**Background**

Our customer tests payment terminals in automatic cells and runs and repairs the machines itself. Each cell needs a six-axis robot arm with a card tool that pushes a card into a terminal, releases it, grips it again and draws it out, with a camera watching. The same arm will later carry heavier equipment. The controller is supplied separately.

**Goals**

- Carry 5 kg at the tool flange, in addition to the card tool.
- Bring the wrist centre 800 mm out from the turning axis, at any height from 100 to 600 mm above the mounting face.
- Turn through at least 300°.
- Move at 240°/s or more on the three main axes and 400°/s on the wrist axes.
- Carry moments of 12, 12 and 7 N m on the three wrist axes.
- Return to a point within ±0.05 mm.
- On loss of power or air, hold every axis and keep the card gripped.
- After running into the end of the turn at full speed, need only small parts replaced.
- Allow wear parts to be changed with the arm on its stand. Renewing the position memory's back-up supply must not require recalibration.

**Constraints**

- 1,000 arms a year.
- At most 40 kg with the tool, for lifting by two people.
- Indoor use, 10 to 40 °C.
- Supply: 200 V three-phase, 1 kW average; air at 6 bar.
- Stand: four M10 bolts on a 160 mm square, and two 6 mm dowels 176 mm apart, 68 mm in front of centre.
- Tool flange to ISO 9409-1-31.5-4-M5. Cards to ISO/IEC 7810 ID-1.
- Works cost aim: €10,000 with the tool, without the controller.
- The maker is a robot builder that machines and assembles in-house. Tooling for the whole arm may cost €250,000, and assembly is by hand.

---

**How long, and how much torque**

The worst reach point is 600 mm up. I put the shoulder 330 mm above the stand and 40 mm forward of the turning axis, with a 445 mm lower arm. The forearm is 440 mm long and offset 40 mm, so elbow to wrist is √(440² + 40²) = 442 mm. Straight out, the wrist centre is 40 + 445 + 442 = 927 mm from the turning axis. At 600 mm up it still reaches 40 + √(887² − 270²) = 885 mm, so at 800 mm the elbow stays bent.

The shoulder carries most. The 5 kg alone gives 5 × 9.81 × 0.967 = 47 N m at full stretch. With links and tool I estimate 135 to 138 N m there, and about 125 N m at the required 800 mm. A 400 W motor gives 1.27 × 100 × 26/18 × 0.75 = 138 N m continuously. The elbow needs about 55 N m, and 200 W gives 0.64 × 100 × 28/22 × 0.75 = 61 N m.

The turn lifts nothing but accelerates about 12 kg m² at full stretch. Its reducer's peak of 280 N m gives 23 rad/s², so 270°/s is reached in 0.2 s.

**Where the motors go**

Repeatability calls for gearing with little backlash, so every axis has a strain wave reducer. A motor in line with the shoulder reducer would reach 72 + 112 = 184 mm from the arm's middle. I lay it across the inside of the lower arm instead and drive the reducer by a toothed belt. The cover then ends at 97 mm. The elbow motor lies beside it, which keeps its weight off the elbow.

Complete reducer units with their own bearings would be simplest everywhere. The cost aim decides against that. Only turn and roll, which need a hollow middle for wires, get units. Shoulder, elbow, bend and twist use component sets, and the castings and turned housings supply the bearing seats.

The lower arm is a fork at both ends. A one-sided arm would need a large moment bearing at each joint and would crowd reducer and wires onto one side. In the fork, the shoulder's two ball bearings sit 81.5 mm apart. One side carries the drive, and the hollow journal on the other passes the harness.

**Holding the cups**

The shoulder's flexspline is held by eight M6 screws on a 30 mm circle, at 9.5 kN each. With plain friction of 0.15 that holds 0.15 × 8 × 9,500 × 0.015 = 171 N m, below the reducer's 204 N m peak. A diamond-coated shim raises friction to 0.4 and the grip to 456 N m. The brake gives 1.6 × 100 × 26/18 = 231 N m. The elbow gets the same treatment. Two hardened dowels back up each joint.

**The turning axis and its stop**

A motor on the turning axis would block the cable route, so it hangs 48 mm off centre in the base. Gears of 42CrMo4, with 32 and 64 teeth, drive the hollow reducer. The motor ends 120 − 112 = 8 mm above the stand. A ground steel tube with a 21 mm bore guards the wires.

A dog on the head meets a C45 pin 94 mm from the axis. At peak torque the pin takes 280 / 0.094 = 3.0 kN. With a 33 mm lever, the 15 mm shank sees about 300 MPa, just under C45's yield of about 305 in bar over 16 mm. A full-speed crash brings ½ × 12 × 4.7² = 133 J. The shank is meant to fold in a well in the base, after which it is knocked out and replaced. Screwed polyurethane buffers stop shoulder and elbow.

**A wrist that carries 12 N m**

A 50 W motor would give the bend about 0.16 × 80 × 0.75 = 9.6 N m, which is too little. With 80 W motors, roll, bend and twist have 14.3, 14 and 9.6 N m. Two of these motors lie across the forearm. One belt drives the bend reducer in one cheek. The other drives a bevel pair through the opposite cheek, and then the twist reducer. The roll motor sits under the elbow casing's cover.

**What each family is made of**

The eight structural bodies are sand castings in A356. Die casting would be lighter on machining, but the lower arm's closed motor room between two forks needs sand cores, and a set of large dies would break the tooling budget. Walls are cast from 4 mm up, with draft, and stock is left only on faces that are milled or bored. Aluminium outgrows steel by about 0.00055 of the diameter between 20 and 75 °C, so bearing seats in aluminium, except the two sliding ones on the turning axis, are bored that much small: 0.06 mm on the 110 mm bearing.

Journal housings are turned from 6061 and slide in by hand, so the fitter can feel the reducer's teeth mesh. At shoulder, elbow and bend, a shim chosen from a set preloads the joint's two main bearings. This suits hand assembly and avoids costly depth tolerances. Input shafts are turned C45. The arm's and wrist's motor plates are laser-cut steel, with slots for tensioning the belts. The roll motor's bracket is milled from 6061 and tensions its belt by shims. The belt, cable and forearm covers are moulded PC-ABS, from three moulds. Motors, reducers, belts, bearings, seals and the gripper are bought.

**Wires**

The harness climbs through the turning axis, passes the hollow journals and enters the elbow casing. Across the turn, 470 mm of loose fine wires in a braid twist by 170°, or about 360°/m. The wrist harness twists 190° over 300 mm. These rates are high, so I treat both as wear parts.

The tool's leads can't go inside. Their 8.5 mm bundle beside the 7 mm wrist harness makes 15.5 mm, and the bushed roll bore is 12.4 mm. They run outside, in a conduit from head to elbow and in a braid to the tool.

**The card tool**

A 60 mm square block and a hollow stem, both 6061, carry a gripper with one moving jaw and 6 mm of stroke. A 30 N spring closes it and air opens it. The lens stands on an 80 mm post, far enough out to see past the gripper to the card.

**Building and servicing it**

The stop pin and bearing holder go into the base first. The head, with its reducer, is lowered on, and the turn motor follows from below. The lower arm slides over the head and its housings go in from both sides. Elbow casing, roll drive, spacer, forearm and wrist follow, then harnesses, covers and tool.

All belts lie under screwed covers. The wrist harness parts at two plug pairs, so the roll belt slips off over its tail. The battery board has two sockets, so a new pack is connected before the old one is removed.

**Check against the brief**

- Payload: to be tested. I estimate about 125 of 138 N m at 800 mm. At full stretch there is no margin, and lifting must accelerate gently.
- Reach: met, 885 mm at the worst height.
- Turn: met, 340° against 300°. Beyond ±120° the controller must keep the shoulder under +135°, or the arm can reach the connector box.
- Speed: met by motor speed and gearing, 270, 280 and 300°/s, then 450, 450 and 720°/s, against 240 and 400, one axis at a time. Lifting 5 kg at full stretch at these speeds is to be tested. Even 240°/s takes 138 × 4.19 / 0.75 = 771 W there from a 400 W motor, so its torque curve must be checked first.
- Wrist moments: met, 14.3, 14 and 9.6 N m against 12, 12 and 7.
- Repeatability: to be tested. The turn gears' play alone gives 0.12 / 32 / 50 × 927 = 0.07 mm at full stretch, so the total has to be worked out.
- Power or air loss: met. Every motor has a brake, the shoulder's for 231 N m against 138, and the spring keeps the card.
- Crash: to be tested. The dog and the pin's socket need inspection afterwards. Folding through the well's 40° at yield takes up 172 × 0.7 = 120 J of the 133 J, so the pin and the load on both castings have to be recalculated before release.
- Service on the stand: met for the battery, the belts and the wrist harness. The brakes hold through the belts, so a loosened belt could drop the arm on a fitter. Before a shoulder or elbow belt is slackened, the arm is driven straight up and its cable cover taken off. A hardened 4 mm pin then goes through the lower arm into the head, and another into the elbow casing; both are to come with the arm. They sit 57 mm from the joints, 10 mm deep on either side. Upright, they carry little. Even with the forearm level and 5 kg on it, some 60 N m puts 60 / 0.057 = 1,050 N on a pin, which is 84 MPa in shear and 1,050 / (4 × 10) = 26 MPa on the casting. If a belt has torn, two people lift the arm to its pins. The pins don't hold the wrist, so the tool must hang straight down before one of its belts is slackened. Missed for the main harness, because its lower clip is reached from underneath. The turn motor also comes out that way. For the harness, the base needs a hand opening with a screwed cover before release, and the clip and the base's earth screw must face it; the base's stiffness then has to be worked out.
- Mass: met. My estimate from the parts is about 33 kg against 40 kg. It exceeds the 30.5 kg budget, so the first arm will be weighed and the shoulder's load worked out again.
- Temperature: bearing seats are sized for it; the running arm is to be tested.
- Supply: 200 V and 6 bar met; the 1 kW average is to be calculated and tested, as the motors are rated 1,240 W together.
- Stand and card: met in size, by four 12 mm holes on a 160 mm square, two 6 mm holes 176 mm apart and 68 mm forward, and a 6 mm stroke for the 0.76 mm card. The buyer must say what force the 30 N grip has to overcome.
- Flange: met. Threads, pin hole and centring bore follow the standard. The bore and the tool adapter's spigot are 20 mm, as a standard tool's spigot wouldn't enter a 12 mm bore. That leaves (31.5 − 20 − 5) / 2 = 3.25 mm beside the M5 threads.
- Cost: not costed. Component reducer sets, sand castings and shims serve it. It and the tooling, eight castings and three moulds for €250,000, must be costed for 1,000 arms a year.

The model doesn't have the base's hand opening yet, nor the clip and earth screw facing it, nor the two 4 mm pins.

Other points stay open. With the card tool on, the camera or valve can meet the forearm from about 109° of bend, so the controller must be limited to ±105°. The wrist has no hard stops, so the harm of an overrun has to be worked out. The outside leads can kink at the wrist, so their lay is tried on the first arm.

design.py (build123d, millimetres) builds the pieces and their assembly, and ends with product, the parts list, where each made piece names the folder of its shop programs. Its other words: bodies: what moves as one, the first standing still; joins: how the copies of a body hold; joints: a tree, each at 0 in the pose drawn; stops: copies that meet at the end of a range; couples: gears, screws, belts and cables; order: each copy with the way it comes from, and how far; show: about six seconds of the product at work; stands: false if it is held, hung or bolted down; mounted: what a wall, door or bench holds; edge: stands at a table's edge; part_of: the larger machine; yearly: how many are made in a year; spec: the ratings, loads, sizes and flows of such a product; turn: leaves its place by turning; drives: what moves each axis; tools: tool points with their payload; harnesses: wires and cables with their ends, holds and runs, cut to length; tolerances: datums, sizes and fits that matter, by piece. Part 1 of 5:

FILE: design.py
"""Six-axis handling arm, 5 kg, long reach, with its card tool."""

import math
from bisect import bisect
from collections import namedtuple
from contextlib import contextmanager
from functools import cache, partial
from itertools import accumulate

from build123d import *


# ---- Skeleton. Each link has its own frame: x along it, z along its swing axis, drive side at +z.
SHOULDER_HEIGHT, SHOULDER_OFFSET = 330, 40
ARM_LENGTH, ELBOW_OFFSET, FOREARM_LENGTH, FLANGE_DISTANCE = 445, 40, 440, 80
POSE = {"turn": -96, "shoulder": -13, "elbow": 18.5, "roll": -33, "bend": -64, "twist": 30}
TRAVEL = {"turn": (-170, 170), "shoulder": (-65, 150), "elbow": (-73, 190), "roll": (-190, 190), "bend": (-125, 125), "twist": (-360, 360)}
WALL, STOCK, DRAFT = 4, 2, 1.5  # of the castings
SLIP, WIDE_SLIP = 0.03, 0.09  # play of a spigot, and of a large one, taken off the shaft
GRIP = 0.00055  # of a bearing's seat in aluminium, a millimetre of diameter: it stays tight up to 75 C
PRESS, PUSH, FLOAT, NIP = 0.01, 0.01, 0.02, 0.2  # grip of a steel shaft in its bearing; play of a journal that is pushed in by hand, and of an outer ring that slides; how far a clamped ring stands proud
SHIM, GEAR_SHIM, CAP_SHIM = 1, 0.5, 0.5  # middle sizes of sets in steps of 0.02; the fitter measures each stack and picks its shim
PITCH = {3: 0.5, 4: 0.7, 5: 0.8, 6: 1.0}
CLEARANCE = {3: 3.4, 4: 4.5, 5: 5.5, 6: 6.6}
CAP_HEAD = {3: (5.5, 2.5), 4: (7, 3), 5: (8.5, 4), 6: (10, 5), 10: (16, 8)}  # ISO 4762: head, key
BUTTON_HEAD = {3: (5.7, 1.65, 2), 4: (7.6, 2.2, 2.5), 5: (9.5, 2.75, 3)}  # ISO 7380: head, height, key

# ---- Base
FOOT, FOOT_HEIGHT, FOOT_BOLTS, FOOT_HOLE = 190, 16, 160, 12
FOOT_SEAT, FOOT_PINS = FOOT_HEIGHT - STOCK, [(-88, -68), (88, -68)]  # spot faces for the bolts, and 6 H7 holes for the stand's dowels
FOOT_BOSS, FOOT_BOSS_Z = (78, 14), 26  # inside, for the earth screw and the harness clip
COLUMN, BASE_HEIGHT = 165, 196
BASE_ROWS = [(0, 92, 6), (40, 90, 4.6), (80, 87.5, 3.2), (120, 85, 2.3), (160, 83.5, 2), (198, 82.5, 2)]  # height, half width, fullness
BOX_HALF, BOX_TOP, BOX_CORNER, BOX_FACE, BOX_KNEE, BOX_SLOPE = 62, 187, 34, 123, 143, 20  # the connector box at the back
BOX_WINDOW, BOX_WINDOW_Z = (92, 120), 75
BOX_SCREWS = [(-55, 24), (55, 24), (-55, 112), (55, 112)]
BOX_TOP_SCREW = 37  # up the slope from the knee
PANEL, SUPPORT = 3, 2  # thickness of the connector base and its plates, and of the harness supports
PLATE_SCREWS = [(x, z) for x in (-41, 41) for z in (53, 129)]
BATTERY_Z, BATTERY_SCREWS = 29, [(-44, 29), (44, 29)]
SOCKET_Z, SOCKET_CUTOUT, SOCKET_SCREWS = 78, (60, 35), [(x, y) for x in (-41.5, 41.5) for y in (-16, 16)]  # heavy-duty housing of size 10B
AIR_PORTS, USER_PORT = [(-21, 120), (2, 120)], (24, 120)
USER_HOLE, USER_SCREWS = 16, [(x, y) for x in (-9, 9) for y in (-9, 9)]
STOP_RADIUS, STOP_NECK, STOP_SLEEVE, STOP_HEIGHT = 94, 10, 14, 12  # what stands above the connector box
STOP_PIN, STOP_PRESS, STOP_SEAT_Z, STOP_DEPTH, STOP_WELL = 15, 0.03, 160, 28, (66, 19)  # the shank, its socket, and the well in which it folds
LEDGE_Z, HOLDER, HOLDER_TOP, HOLDER_HUB_Z, HOLDER_CIRCLE = 168, 148, 184, 154, 130

# ---- Axis 1
TURN_RING_Z, TURN_FLANGE_Z, TURN_SEAT_Z, TURN_INPUT_Z = 182, 197, 225, 146
TURN_RING, TURN_RING_CIRCLE, TURN_FLANGE, TURN_FLANGE_CIRCLE, TURN_INPUT_CIRCLE = 110, 100, 142, 132, 45
MODULE, WHEEL_TEETH, PINION_TEETH, GEAR_Z, BACKLASH = 1, 64, 32, 134, 0.06
PINION_HUB, WHEEL_PILOT = 25, 54 + SLIP
SEAL_LEAD = (22.5, 3)  # DIN 3760: end diameter and length of the cone on a 25 shaft that enters its seal against the lip
TURN_END_PLAY, TURN_BEARING_Z, TURN_SPRING = 0.1, TURN_SEAT_Z + 0.5, 2  # the lower bearing locates the input; the upper floats under a wave spring of this fitted height
GEAR_CENTRES = MODULE * (WHEEL_TEETH + PINION_TEETH) / 2
MOUNT_Z, MOUNT_TOP, MOUNT_FLOOR, MOUNT_PILOT = 120, 152, 13, 69
MOUNT_SCREWS = [(39 * math.sin(math.radians(a)), -39 * math.cos(math.radians(a))) for a in (75, 145, 215, 285)]
SUPPORT_SCREWS, BRACKET_SCREWS = [(-5, 0), (5, 0)], [(0, -5), (0, 5)]
TUBE, TUBE_BORE, TUBE_Z, TUBE_TRACK, TUBE_SEAT_Z, TUBE_TOP, TUBE_PRESS = 25, 21, 119.5, 14, TURN_BEARING_Z + 7 + TURN_SPRING, TURN_SEAT_Z + 22, 0.04

# ---- Head and elbow casing
HALF = 56  # half width over the joint faces
BARREL, SKIRT_TOP, SKIRT_SLOPE, HEAD_FLOOR, BLEND = 62, -80, 5, -91, 8
SKIRT_FLAT, SKIRT_FLAT_Y, SKIRT_HOLES = (42, 19), -103, [(-11.5, 0), (11.5, 0)]  # a milled seat for the user's equipment
HEAD_ROWS = [(-100, -121, 41, 58, 2.2), (-72, -121, 42, 56, 2.4), (-44, -116, 42, 54, 2.6), (-16, -106, 40, 53, 2.7), (12, -86, 36, 51, 2.7), (40, -45, 25, 44, 2.7)]  # height, back, front, half width, fullness
HEAD_PAD, HEAD_PAD_Y = -123, -86  # seat of the conduit bracket
# The dog meets the base's stop pin. Its top is sloped, as the land for the shoulder's forward buffer
DOG = [(33, -133, 1), (46, -133, 2), (46, -140), (63.1, -140), (38, -94.5), (33, -94.5, 1)]
DOG_FLANK = [(8.2, -150), (8.2, -129.5), (20, -122), (20, -80)]  # half width and height: it flares above the pin
CASING_OUTLINE = [(0, 0, 57.5), (25, 65, 35), (-22, 39, 62), (-28, 12, 63)]  # x, y, radius
CASING_CROWN = (31, 53)  # the sides round in by the first over the second
NOSE, NOSE_X = 90, 80
CAP_Y, CAP_X, CAP_TOP, CAP_GAP = 69, 52, 103, 0.6  # the gap lies between two milled faces, at the cover's front
CAP_SCREWS = [(x, z) for x in (-50, 43) for z in (-31, 31)]
ELBOW_SOCKET_X, ELBOW_SOCKET_Y = -88, 49
AIR_OUTLETS = [(-8, -27), (8, -27)]
CLIP_BRIDGE = (-44, 36, -14)  # the screw of the clip that holds the wrist harness on the roll axis
CAP_MOUNTS = (-28, 36)
EQUIPMENT_HOLES = [(x, y) for x in CAP_MOUNTS for y in (-9, 9)]  # screws close the rear pair; the front pair is plugged

# ---- Conduit. It runs beside the arm's swing, from the head to the tip of the far cheek
CONDUIT, LEADS, CONDUIT_SHEET, CONDUIT_SCREWS = 28, 8.5, 5, [(0, -9), (0, 9)]
ARM_TIP_X, ARM_TIP_SCREWS = ARM_LENGTH + 55.5, [(-7, 0), (7, 0)]
HEAD_EYE, ARM_EYE = ((12, 90), 20, 122), ((28, 72), 73, -45)  # the brackets' bend, leg and offset

# ---- Lower arm
ARM_OUTLINE = [(0, 0, 69), (108, -89, -70), (275, -219, -200), (ARM_LENGTH, 0, 55), (285, -123, 200), (110, -223, 300)]  # a negative radius is hollow
ARM_GAP, ARM_SIDE = 58, 68
ARM_BOX = [(99, 100), (99, -6), (166, -6), (200, -40), (306, -40), (262, 100)]  # the closed part between the two forks
ARM_ROOM = [(108, 100), (108, 4), (162, 4), (202, -35), (300, -35), (257, 100)]  # inside it; the walls behind the buffers are thick
ARM_CROWN, ARM_COVER_WALL = (30, 29), 3
ARM_GATE = (235, 77)  # on the rim of both covers, at the arm's back
GATE_LAND = (9, 2, 0.2)  # width and height of the flat on a cover's edge that takes its gate, and how far it stands out
ARM_SCREWS = [(-4, 61), (44, -42), (-55, -26), (80, 68), (184, 69), (343, 61), (421, 50), (404, -38), (182, -11), (290, -11.5)]
SHOULDER_MOTOR_Y, ELBOW_MOTOR_Y = 36, 29
ARM_PLATE, ARM_PLATE_SCREWS = 5, [(x, y) for x in (-37, 37) for y in (-16, 16)]  # a key passes beside the belts
ARM_BELT_Z, ARM_SUPPORTS = 82, [((92, 30), 0), ((284, 30), 180)]

# ---- End stops and mastering
BUFFER, BUFFER_HEIGHT, BUFFER_STUD = 30, 10, 6
REAR_BUFFER, FORWARD_BUFFER, FOLD_BUFFER = ((101, 59), 180), ((126, -3.5), -90), ((281, -25), -76)  # seats on the lower arm, and the way that each faces
NOSE_BUFFER, OVERHEAD_STOP = (68, 83, -40), 192  # seat on the casing, and the elbow's angle at which it meets the lug in the fork
MASTER_RADIUS, MASTER_PIN = 57, 4  # a pin through two links finds the turn's and the shoulder's zero and the elbow's 90 degrees; at shoulder and elbow it also holds the arm while a belt is off

# ---- Axis 4
ROLL_FLANGE, ROLL_CIRCLE, ROLL_BODY, ROLL_OUTPUT, ROLL_OUTPUT_CIRCLE, ROLL_INPUT_CIRCLE = 80, 73, 64, 54, 40, 24.5
ROLL_OUTPUT_X, ROLL_INPUT_X, ROLL_MOTOR_X, ROLL_BELT_X = 100, 44, 28, 38
ROLL_BORE_DEPTH = 34  # the reducer's seat runs out into the casing's room
ROLL_BRACKET, ROLL_FOOT, ROLL_FOOT_HEIGHT = 4, (13, 32), 11
ROLL_BRACKET_SCREWS = [(ROLL_FOOT[0] + x, side * ROLL_FOOT[1]) for x in (-5, 5) for side in (-1, 1)]
GUARD, GUARD_BORE, GUARD_X = 17, 14, 31.5

# ---- Spacer and forearm
SPACER_END, NECK, NECK_PILOT, NECK_CIRCLE, NECK_FLANGE, SPACER_WEB = 183, 94, 48, 60, 10, 8
NECK_X = SPACER_END - FOREARM_LENGTH
FOREARM_OUTLINE = [(0, 0, 39), (-105, -154, 200), (-175, -34, 80), (-219, 0, 30), (-175, 34, 80), (-105, 154, 200)]
FOREARM_GAP, FOREARM_SEAT, FOREARM_SIDE = 38, 44, 48
FOREARM_CROWN, FOREARM_COVER_WALL = (22, 18), 2.5
FOREARM_DOME, DOME_ROOT = (31, 23), 2  # radius and height of the cover's round end over the bend axis, and the fillet at its root
FOREARM_GATE = (-120, 46)
FOREARM_SCREWS = [(-28, -33), (-28, 33), (-68, -36.5), (-68, 36.5), (-110, -39), (-168, -39), (-168, 39), (-234, -17), (-234, 17)]
LEAD_POSTS, POST_HEIGHT = [FOREARM_SCREWS[k] for k in (6, 3)], 15  # the tool leads' mounts take the place of these screws
CROTCH = [(-215, -70), (-72, -41.3, 20), (-50, -10), (-50, 10), (-72, 41.3, 20), (-215, 70)]  # its cast slopes lie clear of the fully bent wrist, and parallel to its nose
CHEEK_EAR, CHEEK_EAR_D = (38, -25), 15  # on the near cheek's tip, with a screw for the user's leads
ACCESS, ACCESS_X = 11, -64  # holes in the crotch, through which the neck's screws and their driver pass
WRIST_MOTOR_Y, TWIST_BELT_Z, BEND_BELT_Z = 20.5, 54, 55  # the bend's belt runs above the screws of its input cap
WRIST_PLATE, WRIST_PLATE_SCREWS = 3, [(x, y) for x in (-28, 28) for y in (-9, 9)]
FOREARM_BRACKET_AT = (-188, 30)

# ---- Wrist
WRIST_HALF, WRIST_BARREL, WRIST_NOSE, WRIST_NOSE_X = 36, 37, 64, 44
BEND_RING_Z, BEND_BEARING_Z, WRIST_HUB_Z = 38, 39.5, 49.5  # outer face of the circular spline; where the input's bearings and the pulleys begin
TWIST_RING_X, TWIST_BEARING_X, PINION_BEARING_X, RETAINER_X = 42, 57.5, 28, 38
RETAINER, RETAINER_SHEET, RETAINER_CIRCLE = 41, 1.5, 33
CLAMP_SPIGOT = 3  # how far the clamp ring reaches into the flange's bearing
BEVEL_MODULE, BEVEL_WHEEL, BEVEL_PINION, BEVEL_FACE, WHEEL_SEAT_Z = 0.8, 40, 25, 4, 24.5
FLANGE, FLANGE_CIRCLE, FLANGE_BORE = 40, 31.5, 20

# ---- Card tool, along the flange's axis from the wrist centre
ADAPTER_X, BLOCK_X, STEM_X, GRIPPER_X, TIP_X = 104, 188, 334, 364, 388
BLOCK, STEM, STEM_SPIGOT, STEM_BORE, JAW_TRAVEL = 60, 50, 44, 36, 6
FINGER, FINGER_LEAD = 10, 4.5  # thickness, and length of the 30 degree lead-in at the tip
CARD = 0.76  # ISO/IEC 7810 ID-1
GRIPPER_SCREWS, FINGER_SCREWS, VALVE_SCREWS = [(0, -21.5), (0, 21.5)], [(0, -8), (0, 8)], [(158, -18), (158, 18)]
TOOL_SCREWS = [(x, y) for x in (-20, 20) for y in (-20, 20)]
CAMERA_PLATE = [(101, 26), (135, -40), (160, -51), (222, -28), (211, 35), (177, 137), (143, 134), (125, 87)]
CAMERA_AT, CAMERA_LEAN, CAMERA_SCREWS = (138, 118), 20, [(12, -24), (12, -2)]
LENS_AT, LENS_POST, LENS_BALL, LENS_AIM_X = (203, 0), 80, 20, 420  # behind plate and stem, far enough out to see past the gripper to the card
CAMERA_PLATE_SCREWS = [(x, y) for x in (135, 170) for y in (-12, 12)]

# ---- Bought units. Bearings and seals are bore, outside, width.
Motor = namedtuple("Motor", "watts torque rpm brake square length cap pilot circle screw shaft shaft_length grams")
MOTOR_400 = Motor(400, 1.27, 7000, 1.6, 60, 112, 24, 50, 70, 5, 14, 20, 1500)
MOTOR_200 = Motor(200, 0.64, 7000, 0.9, 60, 94, 24, 50, 70, 5, 14, 20, 1150)
MOTOR_80 = Motor(80, 0.255, 6000, 0.32, 40, 79, 18, 30, 46, 3, 6, 14, 520)
EFFICIENCY = 0.75  # of a reducer with its belt or gears
# Motors and the two large cup sets are ordered with shorter shafts and slimmer rings than the catalogue's, as robot builders do
Cup = namedtuple("Cup", "size kind rated peak ring width pilot circle count screw teeth length boss boss_thick bore boss_circle boss_count boss_screw hub shaft grams")
CUP_25 = Cup(25, "high-torque cup with slim ring", 140, 204, 79.5, 10, 66, 72, 16, 4, 63.5, 32, 40, 5.5, 20, 30, 8, 6, (-9, 6), 10, 380)
CUP_20 = Cup(20, "high-torque cup with slim ring", 64, 107, 64.5, 7.5, 53, 58, 16, 3, 50.8, 29, 32, 4, 16, 24, 8, 5, (-12, 3), 10, 210)
CUP_17 = Cup(17, "short cup", 18, 23, 60, 5, None, 54, 8, 3, 43.2, 12.5, 27, 2.5, 11, 19, 9, 3, (-5, 1.5), 6, 100)
CUP_14 = Cup(14, "high-torque cup", 14, 30, 50, 6, None, 44, 8, 3, 35.6, 23.5, 23, 2.5, 11, 17, 6, 4, (-5.5, 0.5), 6, 90)
CUP_SCREWS = {6: 16, 5: 12, 4: 12}  # thread: length. These sizes are of class 12.9 wherever they are used, so that no weaker one gets into a cup
PILOT = 1.5  # depth of the recess that centres a circular spline; one without a pilot is centred by its rim
RING_ROOM = 3.5  # by which the chamber is wider than a large circular spline
BOSS_DOWELS, FOIL = {CUP_25: (4, 16, 34), CUP_20: (3, 12, 27)}, 0.2  # diameter, length and circle of two dowels in the cup's boss, and the friction shim under it
DOWEL_PLAY = 0.1  # of the holes in the boss, so that any cup goes on: friction carries the torque, and the dowels back it up
Swing = namedtuple("Swing", "bearing seal face seat flange circle count screw")  # one side of a swing joint
SHOULDER_SIDE = Swing((80, 110, 16), (90, 110, 7), HALF, ARM_SIDE, 106, 99, 16, 4)
ELBOW_SIDE = Swing((65, 90, 13), (75, 100, 7), HALF, ARM_SIDE, 92, 84, 10, 4)
CABLE_SIDE = ELBOW_SIDE._replace(count=6)
BEND_SIDE = Swing((50, 65, 7), (56, 66, 5), WRIST_HALF, FOREARM_SEAT, 69.5, 63.5, 6, 3)
TWIST_SIDE = BEND_SIDE._replace(bearing=(45, 58, 7))
Belt = namedtuple("Belt", "pitch width length driven driver")
SHOULDER_BELT = Belt(5, 10, 400, 26, 18)
ELBOW_BELT = Belt(5, 10, 560, 28, 22)
ROLL_BELT = Belt(3, 6, 150, 36, 24)
BEND_BELT = Belt(3, 6, 285, 16, 16)
TWIST_BELT = Belt(3, 6, 300, 24, 15)
TOOTH = {5: (0.57, 1.2, 3.2, 2.2), 3: (0.38, 0.8, 2.1, 1.3)}  # HTD 5M and 3M: pitch line over the pulley, back, groove width and depth
TOOTH_TIP = 0.25  # HTD 3M: radius from a pulley's groove into its rim
Clip = namedtuple("Clip", "d reach run arc grams")  # a rubber-lined P-clip: bundle, its distance from the screw, and the lining's straight and wrap
LARGE_CLIP, SMALL_CLIP = Clip(13, 14, 6.21, 290, 7.5), Clip(7, 12, 4.36, 278, 5.3)
CLIP_BAND, CLIP_SHEET, CLIP_LINING = 12, 0.8, 1.5

# ---- Grease ports of the gear cases and reducers
Grease = namedtuple("Grease", "plug ports depth passage")
GEAR_GREASE = Grease(6, [(-27, 0), (27, 0)], MOUNT_FLOOR + 0.5, 4)
ARM_INLET = 29.5  # between the two runs of the belt; the grease crosses the teeth to a vent in the casting
SHOULDER_GREASE, ELBOW_GREASE = (Grease(6, [(way * ARM_INLET, 0)], 30.5, 3) for way in (1, -1))
VENT, SHOULDER_VENT, ELBOW_VENT = Grease(6, [(0, 0)], 24.5, 4), (61.5, 0, 21), (49.5, -20, 24)
WRIST_GREASE = Grease(5, [(-9.5, -16), (-9.5, 16)], 25.5, 3)
BEND_GREASE = WRIST_GREASE._replace(depth=0)

# ---- Frames of the links as they stand
BASE = Location()
HEAD = Rot(0, 0, 90 + POSE["turn"]) * Rot(90, 0, 0) * Pos(SHOULDER_OFFSET, SHOULDER_HEIGHT)
ARM = HEAD * Rot(0, 0, 90 - POSE["shoulder"])
CASING = ARM * Pos(ARM_LENGTH, 0) * Rot(0, 0, POSE["elbow"] - 90)
FOREARM = CASING * Pos(FOREARM_LENGTH, ELBOW_OFFSET) * Rot(POSE["roll"], 0, 0)
WRIST = FOREARM * Rot(0, 0, POSE["bend"])
TOOL = WRIST * Rot(POSE["twist"], 0, 0)
FLIP, ALONG = Rot(180, 0, 0), Rot(0, 90, 0)  # to the other side of a link; z along the link
TURN_AXIS = Pos(-SHOULDER_OFFSET, -SHOULDER_HEIGHT) * Rot(-90, 0, 0)  # in the head's frame, from the floor
ROLL_AXIS = Pos(0, ELBOW_OFFSET) * ALONG  # in the casing's frame
BOX_FRONT = Pos(0, -BOX_FACE) * Rot(90, 0, 0)
BOX_ROOF = BOX_FRONT * Pos(0, BOX_KNEE) * Rot(-BOX_SLOPE, 0, 0)
FROM_ABOVE, FROM_BEHIND = Rot(-90, 0, 0), Rot(0, -90, 0)


# ======== Shapes ========

def up(z):
    return Pos(0, 0, z)


def polar(radius, degrees):
    return radius * math.cos(math.radians(degrees)), radius * math.sin(math.radians(degrees))


def circle_of(diameter, count, start=0):
    return [polar(diameter / 2, start + 360 * k / count) for k in range(count)]


def tight(d):
    """The seat for a steel ring of that diameter."""
    return round(d - GRIP * d, 2)


def facing(spot, way):
    """A place on a link, with z pointing that way, parallel to its middle plane."""
    return Pos(*spot) * Rot(0, 0, way) * ALONG


def revolved(profile):
    """A solid about z from (radius, z) corners."""
    return Solid.revolve(Face(Wire.make_polygon([(r, 0, z) for r, z in profile])), 360, Axis.Z)


def round_core(profile, corners, radius=2.5):
    """As revolved(), with the corners of these numbers rounded."""
    face = Face(Wire.make_polygon([(r, 0, z) for r, z in profile]))
    return Solid.revolve(face.fillet_2d(radius, [face.vertices().sort_by_distance((profile[k][0], 0, profile[k][1]))[0] for k in corners]), 360, Axis.Z)


def rod(d, z0, z1, at=(0, 0)):
    return Solid.make_cylinder(d / 2, z1 - z0, Plane((*at, z0)))


def peg(d, z0, z1, draft=DRAFT):
    """A round boss of diameter d at z1, with draft toward z0."""
    return revolved([(0, z0), (d / 2 + abs(z1 - z0) * math.tan(math.radians(draft)), z0), (d / 2, z1), (0, z1)])


def barrel(radius, half):
    """A drum across the parting, with draft to both faces."""
    return revolved([(0, -half), (radius, -half), (radius + half / 50, 0), (radius, half), (0, half)])


def outline(circles, inset=0.0, z=0.0):
    """The wire that runs anticlockwise round (x, y, radius) circles, from tangent to tangent."""
    circles = [(Vector(x, y, z), r - inset) for x, y, r in circles]
    ways = [math.atan2((b - a).Y, (b - a).X) + math.asin((p - q) / (b - a).length) for (a, p), (b, q) in zip(circles, circles[1:] + circles[:1])]
    on = lambda k, way: circles[k][0] + Vector(math.sin(way), -math.cos(way)) * circles[k][1]
    edges = []
    for k, way in enumerate(ways):
        sweep = (way - ways[k - 1]) % math.tau - math.tau * (circles[k][1] < 0)
        edges += [Edge.make_three_point_arc(on(k, way - sweep), on(k, way - sweep / 2), on(k, way)), Edge.make_line(on(k, way), on((k + 1) % len(ways), way))]
    return Wire(edges)


def rounded(corners, radius):
    """Circles for outline() that round the corners of an anticlockwise polygon; a corner's third number is its own radius."""
    points, circles = [Vector(*c[:2]) for c in corners], []
    for k, b in enumerate(points):
        u, v = (points[k - 1] - b).normalized(), (points[(k + 1) % len(points)] - b).normalized()
        r = (*corners[k], radius)[2]
        centre = b + (u + v).normalized() * (r / math.sin(math.radians(u.get_angle(v)) / 2))
        circles.append((centre.X, centre.Y, math.copysign(r, v.cross(u).Z)))
    return circles


def both_sides(corners):
    """A polygon from its right half."""
    return corners + [(-x, *rest) for x, *rest in corners[::-1]]


def oblong(length, width, radius, at=(0, 0)):
    return [(at[0] + i * (length / 2 - radius), at[1] + j * (width / 2 - radius), radius) for i, j in ((-1, -1), (1, -1), (1, 1), (-1, 1))]


def prism(circles, z0, z1, inset=0.0):
    return Solid.extrude(Face(outline(circles, inset, z0)), (0, 0, z1 - z0))


def lofted(circles, levels, ruled=True):
    """A solid through one outline at several (z, inset) levels."""
    return Solid.make_loft([outline(circles, inset, z) for z, inset in levels], ruled)


def slab(circles, half, inset=0.0, bulge=None):
    """An outline across the parting, with draft to both faces."""
    return lofted(circles, [(-half, inset), (0, inset - (bulge or half / 30)), (half, inset)])


def crown(size, z=0.0, wall=0.0, start=4):
    """Levels of a side that rounds in by size[0] while it rises by size[1]."""
    sink = math.sin(math.radians(4))
    rise = size[1] / (1 - sink)
    turns = [math.radians(start + (87 - start) * k / 6) for k in range(7)]
    return [(z - rise * sink + (rise - wall) * math.sin(t), size[0] - (size[0] - wall) * math.cos(t)) for t in turns]


def cushion(circles, size, wall=0.0):
    """An outline crowned to both sides of the parting."""
    side = lofted(circles, [(z, inset + wall) for z, inset in crown((size[0] - wall, size[1] - wall))], ruled=False)
    return side.fuse(side.mirror(Plane.XY))


def section(z, x0, x1, half, fullness, slope=0.0):
    """A level outline from x0 to x1; fullness 2 is an ellipse, 6 nearly square. Its halves lean in from y = 0 by slope."""
    middle, reach, edges = (x0 + x1) / 2, (x1 - x0) / 2, []
    for high in (half, -half):
        turns = [k * math.pi / 400 for k in range(401)]
        rise = [abs(math.sin(t)) ** (2 / fullness) if 0 < k < 400 else 0 for k, t in enumerate(turns)]
        fine = [Vector(middle + (reach - slope * half * r) * math.copysign(abs(math.cos(t)) ** (2 / fullness), math.cos(t)), high * r, z) for t, r in zip(turns, rise)]
        run = [0, *accumulate((b - a).length for a, b in zip(fine, fine[1:]))]
        spots = [(bisect(run, s := run[-1] * k / 12) - 1, s) for k in range(1, 12)]
        points = [fine[0], *(fine[i] + (fine[i + 1] - fine[i]) * ((s - run[i]) / (run[i + 1] - run[i])) for i, s in spots), fine[-1]]
        ways = [Vector(-slope * half, way * high).normalized() * (run[-1] / 12) for way in (1, -1)]
        edges.append(Edge.make_spline(points, ways, parameters=list(range(13)), scale=False))
    return Wire(edges)


# ======== Machined features. Each cuts the part being built, down from the z = 0 of its place, or down to it for a face, and is listed in FEATURES for the programs. ========

FEATURES = []


def feature(kind, place, shapes, **sizes):
    FEATURES.append({"kind": kind, "place": place, **sizes})
    add([place * shape for shape in shapes], mode=Mode.SUBTRACT, clean=False)


def face_off(place, circles, stock=STOCK + 1, walled=False):
    """A flat face; a walled one ends exactly at its outline."""
    feature("face", place, [prism(circles, 0, stock)], circles=circles, stock=stock, walled=walled)


def pocket(place, circles, depth):
    face_off(place * up(-depth), circles, depth + 0.5, walled=True)


def bore(place, d, depth, cored=0, island=0, fit=False):
    """A round pocket, opened from the cored diameter; a fitting one has a lead-in, an island is left as a spigot."""
    lead = 0.4 * fit
    mouth = [(d / 2, -lead), (d / 2 + lead, 0), (d / 2 + lead, 0.2)] if fit else [(d / 2, 0.2)]
    feature("bore", place, [revolved([(island / 2, 0.2), (island / 2, -depth), (d / 2, -depth), *mouth])], d=d, depth=depth, cored=cored, island=island, lead=lead)


def undercut(place, d, depth, width, through):
    """A groove or back face that is cut through a bore of that diameter."""
    feature("undercut", place, [rod(d, -depth - width, -depth)], d=d, depth=depth, width=width, through=through)


def drill_shape(d, depth):
    return [(d / 2, -depth), (0, -depth - d / 2 * math.tan(math.radians(20))), (0, 0.2)]


def drilled(place, points, d, depth):
    feature("drill", place, [Pos(*p) * revolved([(d / 2, 0.2), *drill_shape(d, depth)]) for p in points], points=points, d=d, depth=depth)


def sunk(place, points, d, depth):
    feature("sink", place, [rod(d, -depth, 0.2, p) for p in points], points=points, d=d, depth=depth)


def finished_hole(kind, place, points, d, depth, pilot, pilot_depth):
    shape = revolved([(d / 2, 0.2), (d / 2, -depth), (pilot / 2, -depth), *drill_shape(pilot, pilot_depth)])
    feature(kind, place, [Pos(*p) * shape for p in points], points=points, d=d, depth=depth, pilot=pilot, pilot_depth=pilot_depth)


def tapped(place, points, d, depth):
    finished_hole("tap", place, points, d, depth, d - PITCH[d], depth + 2 * PITCH[d])


def reamed(place, points, d, depth):
    finished_hole("ream", place, points, d, depth, round(d - 0.2, 1) if d < 13 else d - 0.25, depth + 1)


def witness_dot(place, point):
    """A mark that lies opposite its mate at a wrist axis' zero."""
    drilled(place, [point], 2.5, 0.5)


def witness_notch(place, radius):
    """As a witness dot, in the rim of an end face, toward +x."""
    pocket(place, oblong(8, 3.2, 1.55, (radius + 2.5, 0)), 2)


def buffer_seat(place):
    sunk(place * up(5), [(0, 0)], BUFFER + 2, 5)
    tapped(place, [(0, 0)], BUFFER_STUD, 11)


def grease_ports(place, grease):
    """Inlets and vents, each closed by a plug."""
    tapped(place, grease.ports, grease.plug, grease.plug + (2 if grease.depth else 5))
    if grease.depth:
        drilled(place, grease.ports, grease.passage, grease.depth)


def grease_vent(spot):
    """From the chamber round a flexspline to the link's front."""
    sunk(facing(spot, 0) * up(6), VENT.ports, 10, 6)
    grease_ports(facing(spot, 0), VENT)


def stepped(z, steps, edge):
    """The line of (diameter, to z) steps, with its sharp corners broken; edge is negative in a bore."""
    line = []
    for k, (d, end) in enumerate(steps):
        drops = [(d - steps[j][0]) * math.copysign(0.5, edge) - 0.25 if 0 <= j < len(steps) else d for j in (k - 1, k + 1)]
        first, last = (min(abs(edge), max(drop, 0)) for drop in drops)
        line += [(d / 2 - math.copysign(first, edge), z)] * (first > 0) + [(d / 2, z + first), (d / 2, end - last)] + [(d / 2 - math.copysign(last, edge), end)] * (last > 0)
        z = end
    return line


def turned(z, outside, inside=None, edge=0.4, lead=None):
    """A turned blank from z upward: outside and inside are (diameter, to z) steps. A lead is a cone on its lower end, as (diameter, length)."""
    skin, hole = stepped(z, outside, edge), stepped(z, inside or [(0, outside[-1][1])], -edge)
    if lead:
        skin[:2] = [(lead[0] / 2, z), (outside[0][0] / 2, z + lead[1])]
    FEATURES.append({"kind": "turn", "outside": skin, "inside": hole})
    add(revolved(skin + hole[::-1]))


def blank(circles, holes=(), windows=()):
    """A flat of sheet: holes are (diameter, points), windows are outlines."""
    rounds = [Wire.make_circle(d / 2, Plane((*p, 0))) for d, points in holes for p in points]
    return Face(outline(circles), rounds + [outline(w) for w in windows])


def slots(points, width, travel):
    return [[(x - travel / 2, y, width / 2), (x + travel / 2, y, width / 2)] for x, y in points]


def allowance(thickness, angle=90):
    """Flat length of a bend whose inside radius is one thickness."""
    return math.radians(abs(angle)) * 1.38 * thickness


def sheet(flat, thickness, bends=(), tongue=0):
    """Sheet on z = 0, bent across x: bends are (x where it starts, angle), and a positive angle folds up. A middle tongue of that width stays flat."""
    FEATURES.append({"kind": "sheet", "flat": flat, "thickness": thickness, "bends": bends, "tongue": tongue})
    rest, place = Solid.extrude(flat, (0, 0, thickness)), Location()
    if tongue:
        middle = Solid.make_box(500, tongue, 20, Plane((bends[0][0] - 1, -tongue / 2, -5)))
        add(rest & middle)
        rest -= middle
    for x, angle in bends:
        length, height = allowance(thickness, angle), 2 * thickness if angle > 0 else -thickness
        leg, rest = rest & Solid.make_box(500, 500, 20, Plane((x - 500, -250, -5))), rest - Solid.make_box(500, 500, 20, Plane((x + length - 500, -250, -5)))
        leg, rest = Compound(leg.solids()), Compound(rest.solids())
        hinge = Axis((x, 0, height), (0, -angle, 0))
        add([place * s for s in [*leg.solids(), *(Solid.revolve(f, abs(angle), hinge) for f in leg.faces().group_by(Axis.X)[-1])]])
        place = place * Pos(x, 0, height) * Rot(0, -angle, 0) * Pos(-x - length, 0, -height)
    add([place * s for s in rest.solids()])


def belt_centres(belt):
    big, small = (n * belt.pitch / math.tau for n in (belt.driven, belt.driver))
    centres = belt.length / 2
    for _ in range(20):
        lean = math.asin((big - small) / centres)
        centres = (belt.length - math.pi * (big + small) - 2 * lean * (big - small)) / (2 * math.cos(lean))
    return centres


def motor_spot(belt, y, way, start=0):
    return start + way * math.sqrt(belt_centres(belt) ** 2 - y ** 2), y


SHOULDER_MOTOR = motor_spot(SHOULDER_BELT, SHOULDER_MOTOR_Y, 1)
ELBOW_MOTOR = motor_spot(ELBOW_BELT, ELBOW_MOTOR_Y, -1, ARM_LENGTH)
BEND_MOTOR, TWIST_MOTOR = motor_spot(BEND_BELT, WRIST_MOTOR_Y, -1), motor_spot(TWIST_BELT, WRIST_MOTOR_Y, -1)
ROLL_MOTOR_Y = ELBOW_OFFSET + belt_centres(ROLL_BELT)


# ======== Skins: the outer shape of each casting, with its machining stock ========

BOX_OUTLINE = rounded([(-BOX_HALF - 2, -20, 6), (BOX_HALF + 2, -20, 6), (BOX_HALF - 2, BOX_TOP), (2 - BOX_HALF, BOX_TOP)], BOX_CORNER)
FOOT_HOLES = [(x * FOOT_BOLTS / 2, y * FOOT_BOLTS / 2) for x in (-1, 1) for y in (-1, 1)]


def blend_in(skin, shape):
    """Adds the shape to the skin being built, with a fillet where the two meet."""
    before = skin.part
    add(shape)
    fillet(new_edges(before, shape, combined=skin.part), BLEND)


def connector_box(inset, front):
    """The box on the base's back; front is how far its face stands beyond the machined one."""
    lean = BOX_FRONT * Pos(0, BOX_KNEE) * Rot(-1.1, 0, 0)
    return (BOX_FRONT * prism(BOX_OUTLINE, -85, 10, inset)).cut(*(p * prism(oblong(200, 500, 1), front, 90) for p in (lean, BOX_ROOF)))


def bolt_recesses(z, wall=0.0):
    return [lofted(oblong(44, 44, 12, (x * 9 / 8, y * 9 / 8)), [(z, -wall), (130, -3 - wall)]) for x, y in FOOT_HOLES]


def stop_well():
    """A fan in the connector box's top, in which the stop pin can fold 40 degrees each way."""
    length, width = STOP_WELL
    return Solid.make_loft([outline(oblong(a, b, b / 2 - 1, (0, -STOP_RADIUS)), z=z) for a, b, z in ((width + 3, width, STOP_SEAT_Z + STOCK), (length, width + 1.5, BOX_TOP + 0.5))])


@cache
def base_skin():
    with BuildPart() as skin:
        add(Solid.make_loft([section(z, -half, half, half, n) for z, half, n in BASE_ROWS]))
        add(bolt_recesses(FOOT_HEIGHT - 1), mode=Mode.SUBTRACT)
        add(lofted(oblong(FOOT, FOOT, 15), [(-STOCK, -0.3), (FOOT_HEIGHT, 0.3)]))
        add(connector_box(0, STOCK) - rod(400, -30, -STOCK))
        add(stop_well(), mode=Mode.SUBTRACT)
    return skin.part


@cache
def head_skin():
    low, top, r = BASE_HEIGHT + 1 - STOCK, SHOULDER_HEIGHT + SKIRT_TOP, COLUMN / 2
    with BuildPart() as skin:
        add(TURN_AXIS * revolved([(0, low - 2), (r, low), (r, top + 20), (0, top + 20)]))
        add(TURN_AXIS * up(top) * Rot(0, SKIRT_SLOPE, 0) * revolved([(0, 3), (100, -2), (100, 40), (0, 40)]), mode=Mode.SUBTRACT)
        fillet(skin.edges().filter_by(GeomType.BSPLINE), 9)
        blend_in(skin, FROM_ABOVE * Solid.make_loft([section(*row, 0.04) for row in HEAD_ROWS]))
        add(barrel(BARREL, HALF + STOCK))
        add(slab(rounded(DOG, 3), DOG_FLANK[-1][0] + 1, bulge=0.5) & FROM_BEHIND * prism(rounded(both_sides(DOG_FLANK), 5), -80, 0))
        add(slab(oblong(26, 9, 3, (-127, -121)), 6))  # lug for the mastering pin
        add(slab(oblong(12, 22, 3, (HEAD_PAD + 4.5, HEAD_PAD_Y)), 16))
    return skin.part


@cache
def arm_skin():
    with BuildPart() as skin:
        add(slab(ARM_OUTLINE, ARM_SIDE + STOCK))
        add(lofted(oblong(16, 26, 2, (ARM_TIP_X + STOCK - 8, 0)), [(0.3 - ARM_SIDE - STOCK, 0), (-50, -0.6)]))
        add(facing(*FOLD_BUFFER) * revolved([(0, -9), (BUFFER / 2 + 1, -9), (BUFFER / 2, STOCK), (0, STOCK + 0.5)]))
    return skin.part


@cache
def casing_skin():
    with BuildPart() as skin:
        add(cushion(CASING_OUTLINE, CASING_CROWN))
        blend_in(skin, ROLL_AXIS * revolved([(0, 20), (NOSE / 2, 20), (NOSE / 2, NOSE_X + STOCK), (0, NOSE_X + STOCK + 1.5)]))
        add(barrel(55, HALF + STOCK))
        add(FROM_ABOVE * lofted(oblong(26, 34, 8, (33, 0)), [(80, -4), (CAP_TOP + STOCK, 0)]))  # equipment mount
        add(FROM_ABOVE * lofted(oblong(20, 34, 5, (CAP_MOUNTS[0], 0)), [(90, -2), (CAP_TOP + STOCK, 0)]))
        add(Pos(0, ELBOW_SOCKET_Y) * FROM_BEHIND * revolved([(0, 70), (17.5, 70), (17, STOCK - ELBOW_SOCKET_X), (0, STOCK - ELBOW_SOCKET_X + 0.5)]))
        add(lofted(oblong(28, 22, 4, (NOSE_BUFFER[0], NOSE_BUFFER[1] + STOCK - 11)), [(0, -1), (NOSE_BUFFER[2] - BUFFER / 2, 0)]))
        add(Pos(-MASTER_RADIUS, 0) * peg(11, -40, 0.5 - HALF - STOCK))
    return skin.part


@cache
def spacer_skin():
    return revolved([(0, NOSE_X + 1 - STOCK), (NOSE / 2, NOSE_X + 1 - STOCK), (NECK / 2, SPACER_END + STOCK), (0, SPACER_END + STOCK)])


@cache
def forearm_skin():
    neck = revolved([(0, NECK_X - 6), (NECK / 2, NECK_X - 4), (NECK / 2, NECK_X + 6), (NECK / 2 - 4, -170), (0, -170)])
    ear = lofted([(*CHEEK_EAR, CHEEK_EAR_D / 2), (0, 0, CHEEK_EAR_D)], [(FOREARM_GAP - 2, -0.5), (FOREARM_SIDE + STOCK, 0)])
    return slab(FOREARM_OUTLINE, FOREARM_SIDE + STOCK).fuse(ALONG * neck, ear)


@cache
def wrist_skin():
    nose = rod(WRIST_NOSE, 0, WRIST_NOSE_X + 5)
    return barrel(WRIST_BARREL, WRIST_HALF + STOCK).fuse(ALONG * nose & slab(oblong(2 * (WRIST_NOSE_X + STOCK), 100, 5), WRIST_NOSE / 2 + 1))


# ======== Cores: the rooms in each casting ========

def cored_seat(side, floor, d):
    """The cored bore under a swing joint's bearing and seal, with a chamber of diameter d down to the floor."""
    step, mouth = side.face - side.seal[2] - side.bearing[2] + 1, side.bearing[1] / 2 - STOCK
    return round_core([(0, floor), (d / 2, floor), (d / 2, step), (mouth, step), (mouth, side.face + STOCK - 1), (mouth - 1, side.face + 20), (0, side.face + 20)], (1, 3))


def vent_boss(spot):
    return facing(spot, 0) * rod(14, -VENT.depth, 5)


def bearing_z(side):
    return side.face - side.seal[2] - 1 - side.bearing[2]


def web_z(side, cup):
    return bearing_z(side) - cup.length


HEAD_WEB, CASING_WEB = web_z(SHOULDER_SIDE, CUP_25) - 11, web_z(ELBOW_SIDE, CUP_20) - 10  # the webs' cable sides


@cache
def base_cores():
    room = Solid.make_loft([section(z - 3, WALL + 0.5 - half, half - WALL - 0.5, half - WALL - 0.5, n) for z, half, n in BASE_ROWS]).cut(*bolt_recesses(-10, WALL + 0.5))
    socket = rounded(both_sides([(17, STOP_SEAT_Z - STOP_DEPTH), (17, STOP_SEAT_Z - 2), (STOP_WELL[0] / 2 + 16, BOX_TOP + 10)]), 5)
    box = connector_box(WALL + 0.5, -9) - rod(400, -30, -3) - BOX_FRONT * prism(socket, STOP_RADIUS - STOP_PIN / 2 - 5 - BOX_FACE, 5)
    ledge, boss = rod(COLUMN - 1, LEDGE_Z - 12, 210), prism(oblong(40, 44, 6, FOOT_BOSS), FOOT_BOSS_Z - STOCK, FOOT_BOSS_Z + 8)
    mouth = revolved([(0, 150), (58, 150), (58, LEDGE_Z + STOCK), (HOLDER / 2 - STOCK, LEDGE_Z + STOCK), (HOLDER / 2 - STOCK, 197), (HOLDER / 2 - 4, 215), (0, 215)])
    return [room.fuse(box).cut(ledge, boss).fuse(mouth)]


@cache
def head_cores():
    room = FROM_ABOVE * Solid.make_loft([section(y - 2, back + 6, front - 6, half - 6, n, 0.04) for y, back, front, half, n in HEAD_ROWS])
    hub = revolved([(0, HEAD_WEB - STOCK), (38, HEAD_WEB - STOCK), (41.5, HEAD_WEB + 1.5), (46, HEAD_WEB + 1.5), (46, 27), (61, 27), (61, 70), (0, 70)])
    floor = TURN_AXIS * revolved([(0, 200), (90, 200), (90, SHOULDER_HEIGHT + HEAD_FLOOR), (40, SHOULDER_HEIGHT + HEAD_FLOOR), (18, 246), (0, 246)])
    rib = slab([(-104, -52, 6), (-80, 4, 6), (-110, -16, 6)], 4)  # behind the place where the rear buffer lands
    room = room.fuse(rod(2 * BARREL - 9, -31, 28)).cut(hub, rod(122, -70, -30), floor, rib, vent_boss(SHOULDER_VENT)).fuse(FLIP * cored_seat(CABLE_SIDE, 25, 78))
    z = TURN_SEAT_Z - STOCK
    skirt = round_core([(0, 165), (69, 168), (69, z), (58, z), (54, z + 9), (42, z + 9), (38, z), (0, z)], (2, 4, 5))
    return [room, cored_seat(SHOULDER_SIDE, web_z(SHOULDER_SIDE, CUP_25) + 4, 79), TURN_AXIS * skirt]


def window(circles, z0, z1):
    return lofted(circles, [(z0, -0.3), (z1, 0.7)])


def arm_gap():
    """The core of both forks and their bores, with its prints."""
    return slab(ARM_OUTLINE, ARM_GAP, -15).fuse(*(Pos(x, 0) * barrel(35, 88) for x in (0, ARM_LENGTH)))


@cache
def arm_cores():
    x, y, z = NOSE_BUFFER
    lug = Solid.make_loft([outline(oblong(BUFFER - 4, deep, 3, (x - 2, y + BUFFER_HEIGHT + deep / 2)), z=level) for deep, level in ((26, -ARM_GAP - 3), (10, z + 10))])
    room = slab(ARM_OUTLINE, ARM_GAP + 2, WALL + 0.3) & prism(rounded(ARM_ROOM, 4), -70, 70)
    windows = [window(oblong(60, 58, 5, at), 50, 90) for at in (SHOULDER_MOTOR, ELBOW_MOTOR)] + [window(oblong(152, 56, 16, (188, 34)), -50, -90)]
    return [arm_gap().cut(prism(rounded(ARM_BOX, 8), -70, 70), Pos(ARM_LENGTH, 0) * Rot(0, 0, OVERHEAD_STOP - 90) * lug), room.fuse(*windows)]


def cap_region(y, x):
    return Solid.make_box(200, 100, 200, Plane((x - 200, y, -100)))


@cache
def casing_room():
    return cushion(CASING_OUTLINE, CASING_CROWN, WALL)


@cache
def casing_cores():
    hub = revolved([(0, CASING_WEB - STOCK), (38, CASING_WEB - STOCK), (38, 30), (54.5, 30), (54.5, 70), (0, 70)])
    shelves = [Solid.make_box(200, 30, 40, Plane((-100, CAP_Y - 9, z))) for z in (25, -65)]
    nose = Solid.make_box(40, 200, 200, Plane((CAP_X - STOCK, -50, -100)))
    bridge = prism(oblong(16, 10, 2, (CLIP_BRIDGE[0] + 1, CLIP_BRIDGE[1] + STOCK - 5)), -60, 60)
    room = casing_room().cut(hub, rod(109, -70, -30), nose, *shelves, bridge, vent_boss(ELBOW_VENT), slab(oblong(20, 14, 3, (-92, 22)), 15), rod(14, -70, -45, (-MASTER_RADIUS, 0)))
    throat = ROLL_AXIS * revolved([(0, 42), (30, 42), (30, 105), (0, 106)])
    return [room.fuse(FLIP * cored_seat(CABLE_SIDE, 25, 78), throat), cored_seat(ELBOW_SIDE, web_z(ELBOW_SIDE, CUP_20) + 4, 64), cap_region(CAP_Y + STOCK, CAP_X - STOCK)]


@cache
def spacer_cores():
    back, web, front = ROLL_OUTPUT_X - 2 - STOCK, ROLL_OUTPUT_X + SPACER_WEB + STOCK, SPACER_END - 13
    return [round_core([(0, NOSE_X - 20), (37.5, NOSE_X - 20), (39, back), (0, back)], (2,)),
            round_core([(0, web), (27, web), (32, web - 6), (41, web - 6), (42.3, front), (22, front), (21, SPACER_END + 22), (0, SPACER_END + 22)], (3, 4))]


def forearm_gap():
    """The core of the fork, with its print."""
    return slab(oblong(160, 128, 20, (-25, 0)), FOREARM_GAP)

@cache
def forearm_cores():
    closed = rounded([*CROTCH, (-300, 70), (-300, -70)], 12)
    back = NECK_X + NECK_FLANGE + 1.5
    bosses = [ALONG * Pos(*p) * peg(ACCESS + 8, -50, ACCESS_X - WALL) for p in circle_of(NECK_CIRCLE, 4, 45)]
    room = (slab(FOREARM_OUTLINE, FOREARM_GAP + 1, WALL + 0.3) & prism(closed, -50, 50, WALL + 0.5)).cut(*bosses)
    neck = ALONG * revolved([(0, NECK_X - 26), (19.5, NECK_X - 25), (19.5, back), (41.5, back), (37, -185), (0, -185)])
    windows = [window(oblong(52, 50, 12, (-184, 0)), way * 30, way * 68) for way in (1, -1)]
    return [forearm_gap() - prism(closed, -50, 50), room.fuse(neck, *windows)]


@cache
def wrist_cores():
    return [cored_seat(BEND_SIDE, BEND_RING_Z - CUP_14.length + 4, 47), FLIP * cored_seat(TWIST_SIDE, -3, 44)]


# ======== Castings ========

def swing_seats(place, side, chamber, floor):
    """Face, seal seat and bearing seat of a swing joint, and the chamber under them."""
    face, seal_floor = side.face, side.face - side.seal[2]
    bore(place * up(face + STOCK + 1), side.seal[1] + 26, STOCK + 1, cored=side.bearing[1] - 6)
    bore(place * up(face), side.seal[1], side.seal[2], cored=side.bearing[1] - 6, fit=True)
    bore(place * up(seal_floor), tight(side.bearing[1]), seal_floor - bearing_z(side), cored=chamber - 4, fit=side.bearing[1] < side.seal[1])
    bore(place * up(bearing_z(side)), chamber, bearing_z(side) - floor)


def boss_holes(cup):
    return circle_of(cup.boss_circle, cup.boss_count, 180 / cup.boss_count)


def ring_holes(cup):
    return circle_of(cup.circle, cup.count, 180 / cup.count)


def dowel_holes(cup):
    return circle_of(BOSS_DOWELS[cup][2], 2, 90)


def cup_seat(side, cup, z, clear, thread):
    """The flexspline's face, spigot, threads and dowel holes on the web at z. Thread lock seals the threads, which go through."""
    foil = FOIL * (cup in BOSS_DOWELS)
    swing_seats(up(0), side, cup.ring + clear, z + 2)
    bore(up(z + 2), round(cup.teeth) + 3, 2 + foil, island=cup.bore - SLIP)
    tapped(up(z - foil), boss_holes(cup), cup.boss_screw, thread)
    if foil:
        reamed(up(z - foil), dowel_holes(cup), BOSS_DOWELS[cup][0], thread - 2)


STOP_SEAT = Pos(0, -STOP_RADIUS, STOP_SEAT_Z)
BOSS_FACE = Pos(*FOOT_BOSS, FOOT_BOSS_Z) * FLIP
BASE_EARTH, BASE_CLIP = BOSS_FACE * Pos(-2, 13) * Rot(0, 0, 105), BOSS_FACE * Pos(-3, -12) * Rot(0, 0, -15)
EARTH_TERMINAL = Pos(72, STOCK - FOOT / 2, FOOT_HEIGHT / 2) * Rot(90, 0, 0)  # for the installer's protective conductor


def make_base():
    with BuildPart() as base:
        add(base_skin())
        add(base_cores(), mode=Mode.SUBTRACT)
        face_off(FLIP, oblong(200, 240, 5, (0, 20)))
        drilled(FLIP, FOOT_HOLES, FOOT_HOLE, FOOT_HEIGHT + 2)
        reamed(FLIP, FOOT_PINS, 6, 9)
        face_off(BOSS_FACE, oblong(30, 50, 4.5, (-8, 0)), walled=True)
        tapped(BASE_EARTH, [(0, 0)], 4, 9.5)
        tapped(BASE_CLIP, [(0, 0)], 5, 10)
        face_off(up(BASE_HEIGHT), oblong(170, 170, 84))
        sunk(up(FOOT_HEIGHT), FOOT_HOLES, 22, STOCK)
        bore(up(BASE_HEIGHT), HOLDER, BASE_HEIGHT - LEDGE_Z, cored=116, fit=True)
        tapped(up(LEDGE_Z), circle_of(HOLDER_CIRCLE, 8, 22.5), 6, 14)
        sunk(STOP_SEAT * up(STOCK), [(0, 0)], STOP_PIN + 3, STOCK)
        reamed(STOP_SEAT, [(0, 0)], STOP_PIN, STOP_DEPTH + 2)
        face_off(BOX_FRONT, oblong(136, 160, 5, (0, 74)), 6)
        pocket(BOX_FRONT, oblong(*BOX_WINDOW, 6.5, (0, BOX_WINDOW_Z)), 10)
        tapped(BOX_FRONT, BOX_SCREWS, 4, 10)
        sunk(EARTH_TERMINAL * up(3), [(0, 0)], 11, 3)
        tapped(EARTH_TERMINAL, [(0, 0)], 4, 9.2)
        face_off(BOX_ROOF, oblong(136, 60, 5, (0, 22)))
        tapped(BOX_ROOF, [(0, BOX_TOP_SCREW)], 4, 8.2)
    return base.part


HEAD_UNDERSIDE, SKIRT_SEAT = TURN_AXIS * FLIP, Pos(-SHOULDER_OFFSET, SKIRT_FLAT_Y, COLUMN / 2 - 3)
HEAD_BRACKET = Pos(HEAD_PAD, HEAD_PAD_Y) * FROM_BEHIND * Rot(0, 0, 90)


def make_turning_head():
    under = lambda z: HEAD_UNDERSIDE * up(-z)
    with BuildPart() as head:
        add(head_skin())
        add(head_cores(), mode=Mode.SUBTRACT)
        face_off(under(TURN_FLANGE_Z), oblong(170, 170, 84), 5, walled=True)
        bore(under(TURN_FLANGE_Z), 159, 7, cored=136)  # room for the V-ring
        bore(under(TURN_FLANGE_Z + 7), TURN_FLANGE, TURN_SEAT_Z - TURN_FLANGE_Z - 7, fit=True)
        bore(under(TURN_SEAT_Z), 65 + FLOAT, TUBE_SEAT_Z - TURN_SEAT_Z, fit=True)
        bore(under(TUBE_SEAT_Z), TUBE, TUBE_TOP - TUBE_SEAT_Z, fit=True)
        reamed(under(TURN_FLANGE_Z + 7), [(-STOP_RADIUS, 0)], MASTER_PIN, 11)
        tapped(under(TURN_SEAT_Z), circle_of(TURN_FLANGE_CIRCLE, 12, 15), 5, 13.5)
        cup_seat(SHOULDER_SIDE, CUP_25, web_z(SHOULDER_SIDE, CUP_25), RING_ROOM, 15.5)
        bore(up(bearing_z(SHOULDER_SIDE)), 100, 1, cored=83)
        pocket(SKIRT_SEAT * up(3), oblong(*SKIRT_FLAT, 9), 3)
        tapped(SKIRT_SEAT, SKIRT_HOLES, 4, 5.5)
        swing_seats(FLIP, CABLE_SIDE, 82, -HEAD_WEB)
        reamed(FLIP * up(HALF), [(0, -MASTER_RADIUS)], MASTER_PIN, 10)
        tapped(HEAD_CLIP, [(0, 0)], 5, 7.5)
        tapped(HEAD_EARTH, [(0, 0)], 4, 8)
        face_off(HEAD_BRACKET, oblong(26, 36, 2))
        tapped(HEAD_BRACKET, CONDUIT_SCREWS, 4, 9.5)
        grease_vent(SHOULDER_VENT)
    return head.part


HEAD_CLIP = Pos(-23, -3, HEAD_WEB) * Rot(0, 0, -70) * FLIP  # a straight driver reaches both screws through the cable housing
HEAD_EARTH = Pos(11, -20, HEAD_WEB) * Rot(0, 0, 105) * FLIP
CASING_BRACKET = up(CASING_WEB) * Rot(0, 0, -15) * FLIP


def flange_holes(side):
    return circle_of(side.circle, side.count, 180 / side.count)


def journal_seat(place, side, through):
    bore(place, side.seal[0] + 1, through + 1, cored=68 * (side.seat == ARM_SIDE), fit=True)
    tapped(place, flange_holes(side), side.screw, through + 1.5)


def make_lower_arm():
    near, far, elbow = up(ARM_SIDE), FLIP * up(ARM_SIDE), Pos(ARM_LENGTH, 0)
    with BuildPart() as arm:
        add(arm_skin())
        add(arm_cores(), mode=Mode.SUBTRACT)
        face_off(near, oblong(572, 160, 20, (215.5, 4)))
        journal_seat(near, SHOULDER_SIDE, ARM_SIDE - ARM_GAP)
        journal_seat(near * elbow, ELBOW_SIDE, ARM_SIDE - ARM_GAP)
        tapped(near, ARM_SCREWS, 5, 12)
        for spot in (SHOULDER_MOTOR, ELBOW_MOTOR):
            pocket(near, oblong(64, 62, 4.5, spot), 11)
            tapped(near * Pos(*spot), ARM_PLATE_SCREWS, 4, 11.5)
        face_off(far, oblong(572, 160, 20, (215.5, -4)))
        journal_seat(far, CABLE_SIDE, ARM_SIDE - ARM_GAP)
        journal_seat(far * elbow, CABLE_SIDE, ARM_SIDE - ARM_GAP)
        tapped(far, [(x, -y) for x, y in ARM_SCREWS], 5, 12)
        for place in ARM_SUPPORT_PLACES:
            tapped(place, SUPPORT_SCREWS, 3, 11)
        tapped(ARM_EARTH, [(0, 0)], 4, 9.5)
        reamed(far, [(MASTER_RADIUS, 0), (ARM_LENGTH - MASTER_RADIUS, 0)], MASTER_PIN, 11)
        for seat in ARM_BUFFERS:
            buffer_seat(seat)
        face_off(ARM_TIP, oblong(32, 16, 2))
        tapped(ARM_TIP, ARM_TIP_SCREWS, 4, 9)
    return arm.part


ARM_SUPPORT_PLACES = [Pos(*at, -ARM_SIDE) * Rot(0, 0, turn) * FLIP for at, turn in ARM_SUPPORTS]
ARM_EARTH = Pos(222, -3, -ARM_SIDE) * Rot(0, 0, 165) * FLIP
ARM_BUFFERS, CASING_BUFFER = [facing(*seat) for seat in (REAR_BUFFER, FORWARD_BUFFER, FOLD_BUFFER)], Pos(*NOSE_BUFFER) * FROM_ABOVE
CAP_FACE = FROM_ABOVE * up(CAP_Y)
CASING_EARTH = CAP_FACE * Pos(-13, -31) * Rot(0, 0, 160)
CASING_CLIP = Pos(*CLIP_BRIDGE) * FROM_ABOVE * Rot(0, 0, 90)
ARM_TIP = Pos(ARM_TIP_X, 0, -(ARM_GAP + ARM_SIDE) / 2) * ALONG * Rot(0, 0, 90)
ELBOW_SOCKET = Pos(ELBOW_SOCKET_X, ELBOW_SOCKET_Y) * FROM_BEHIND
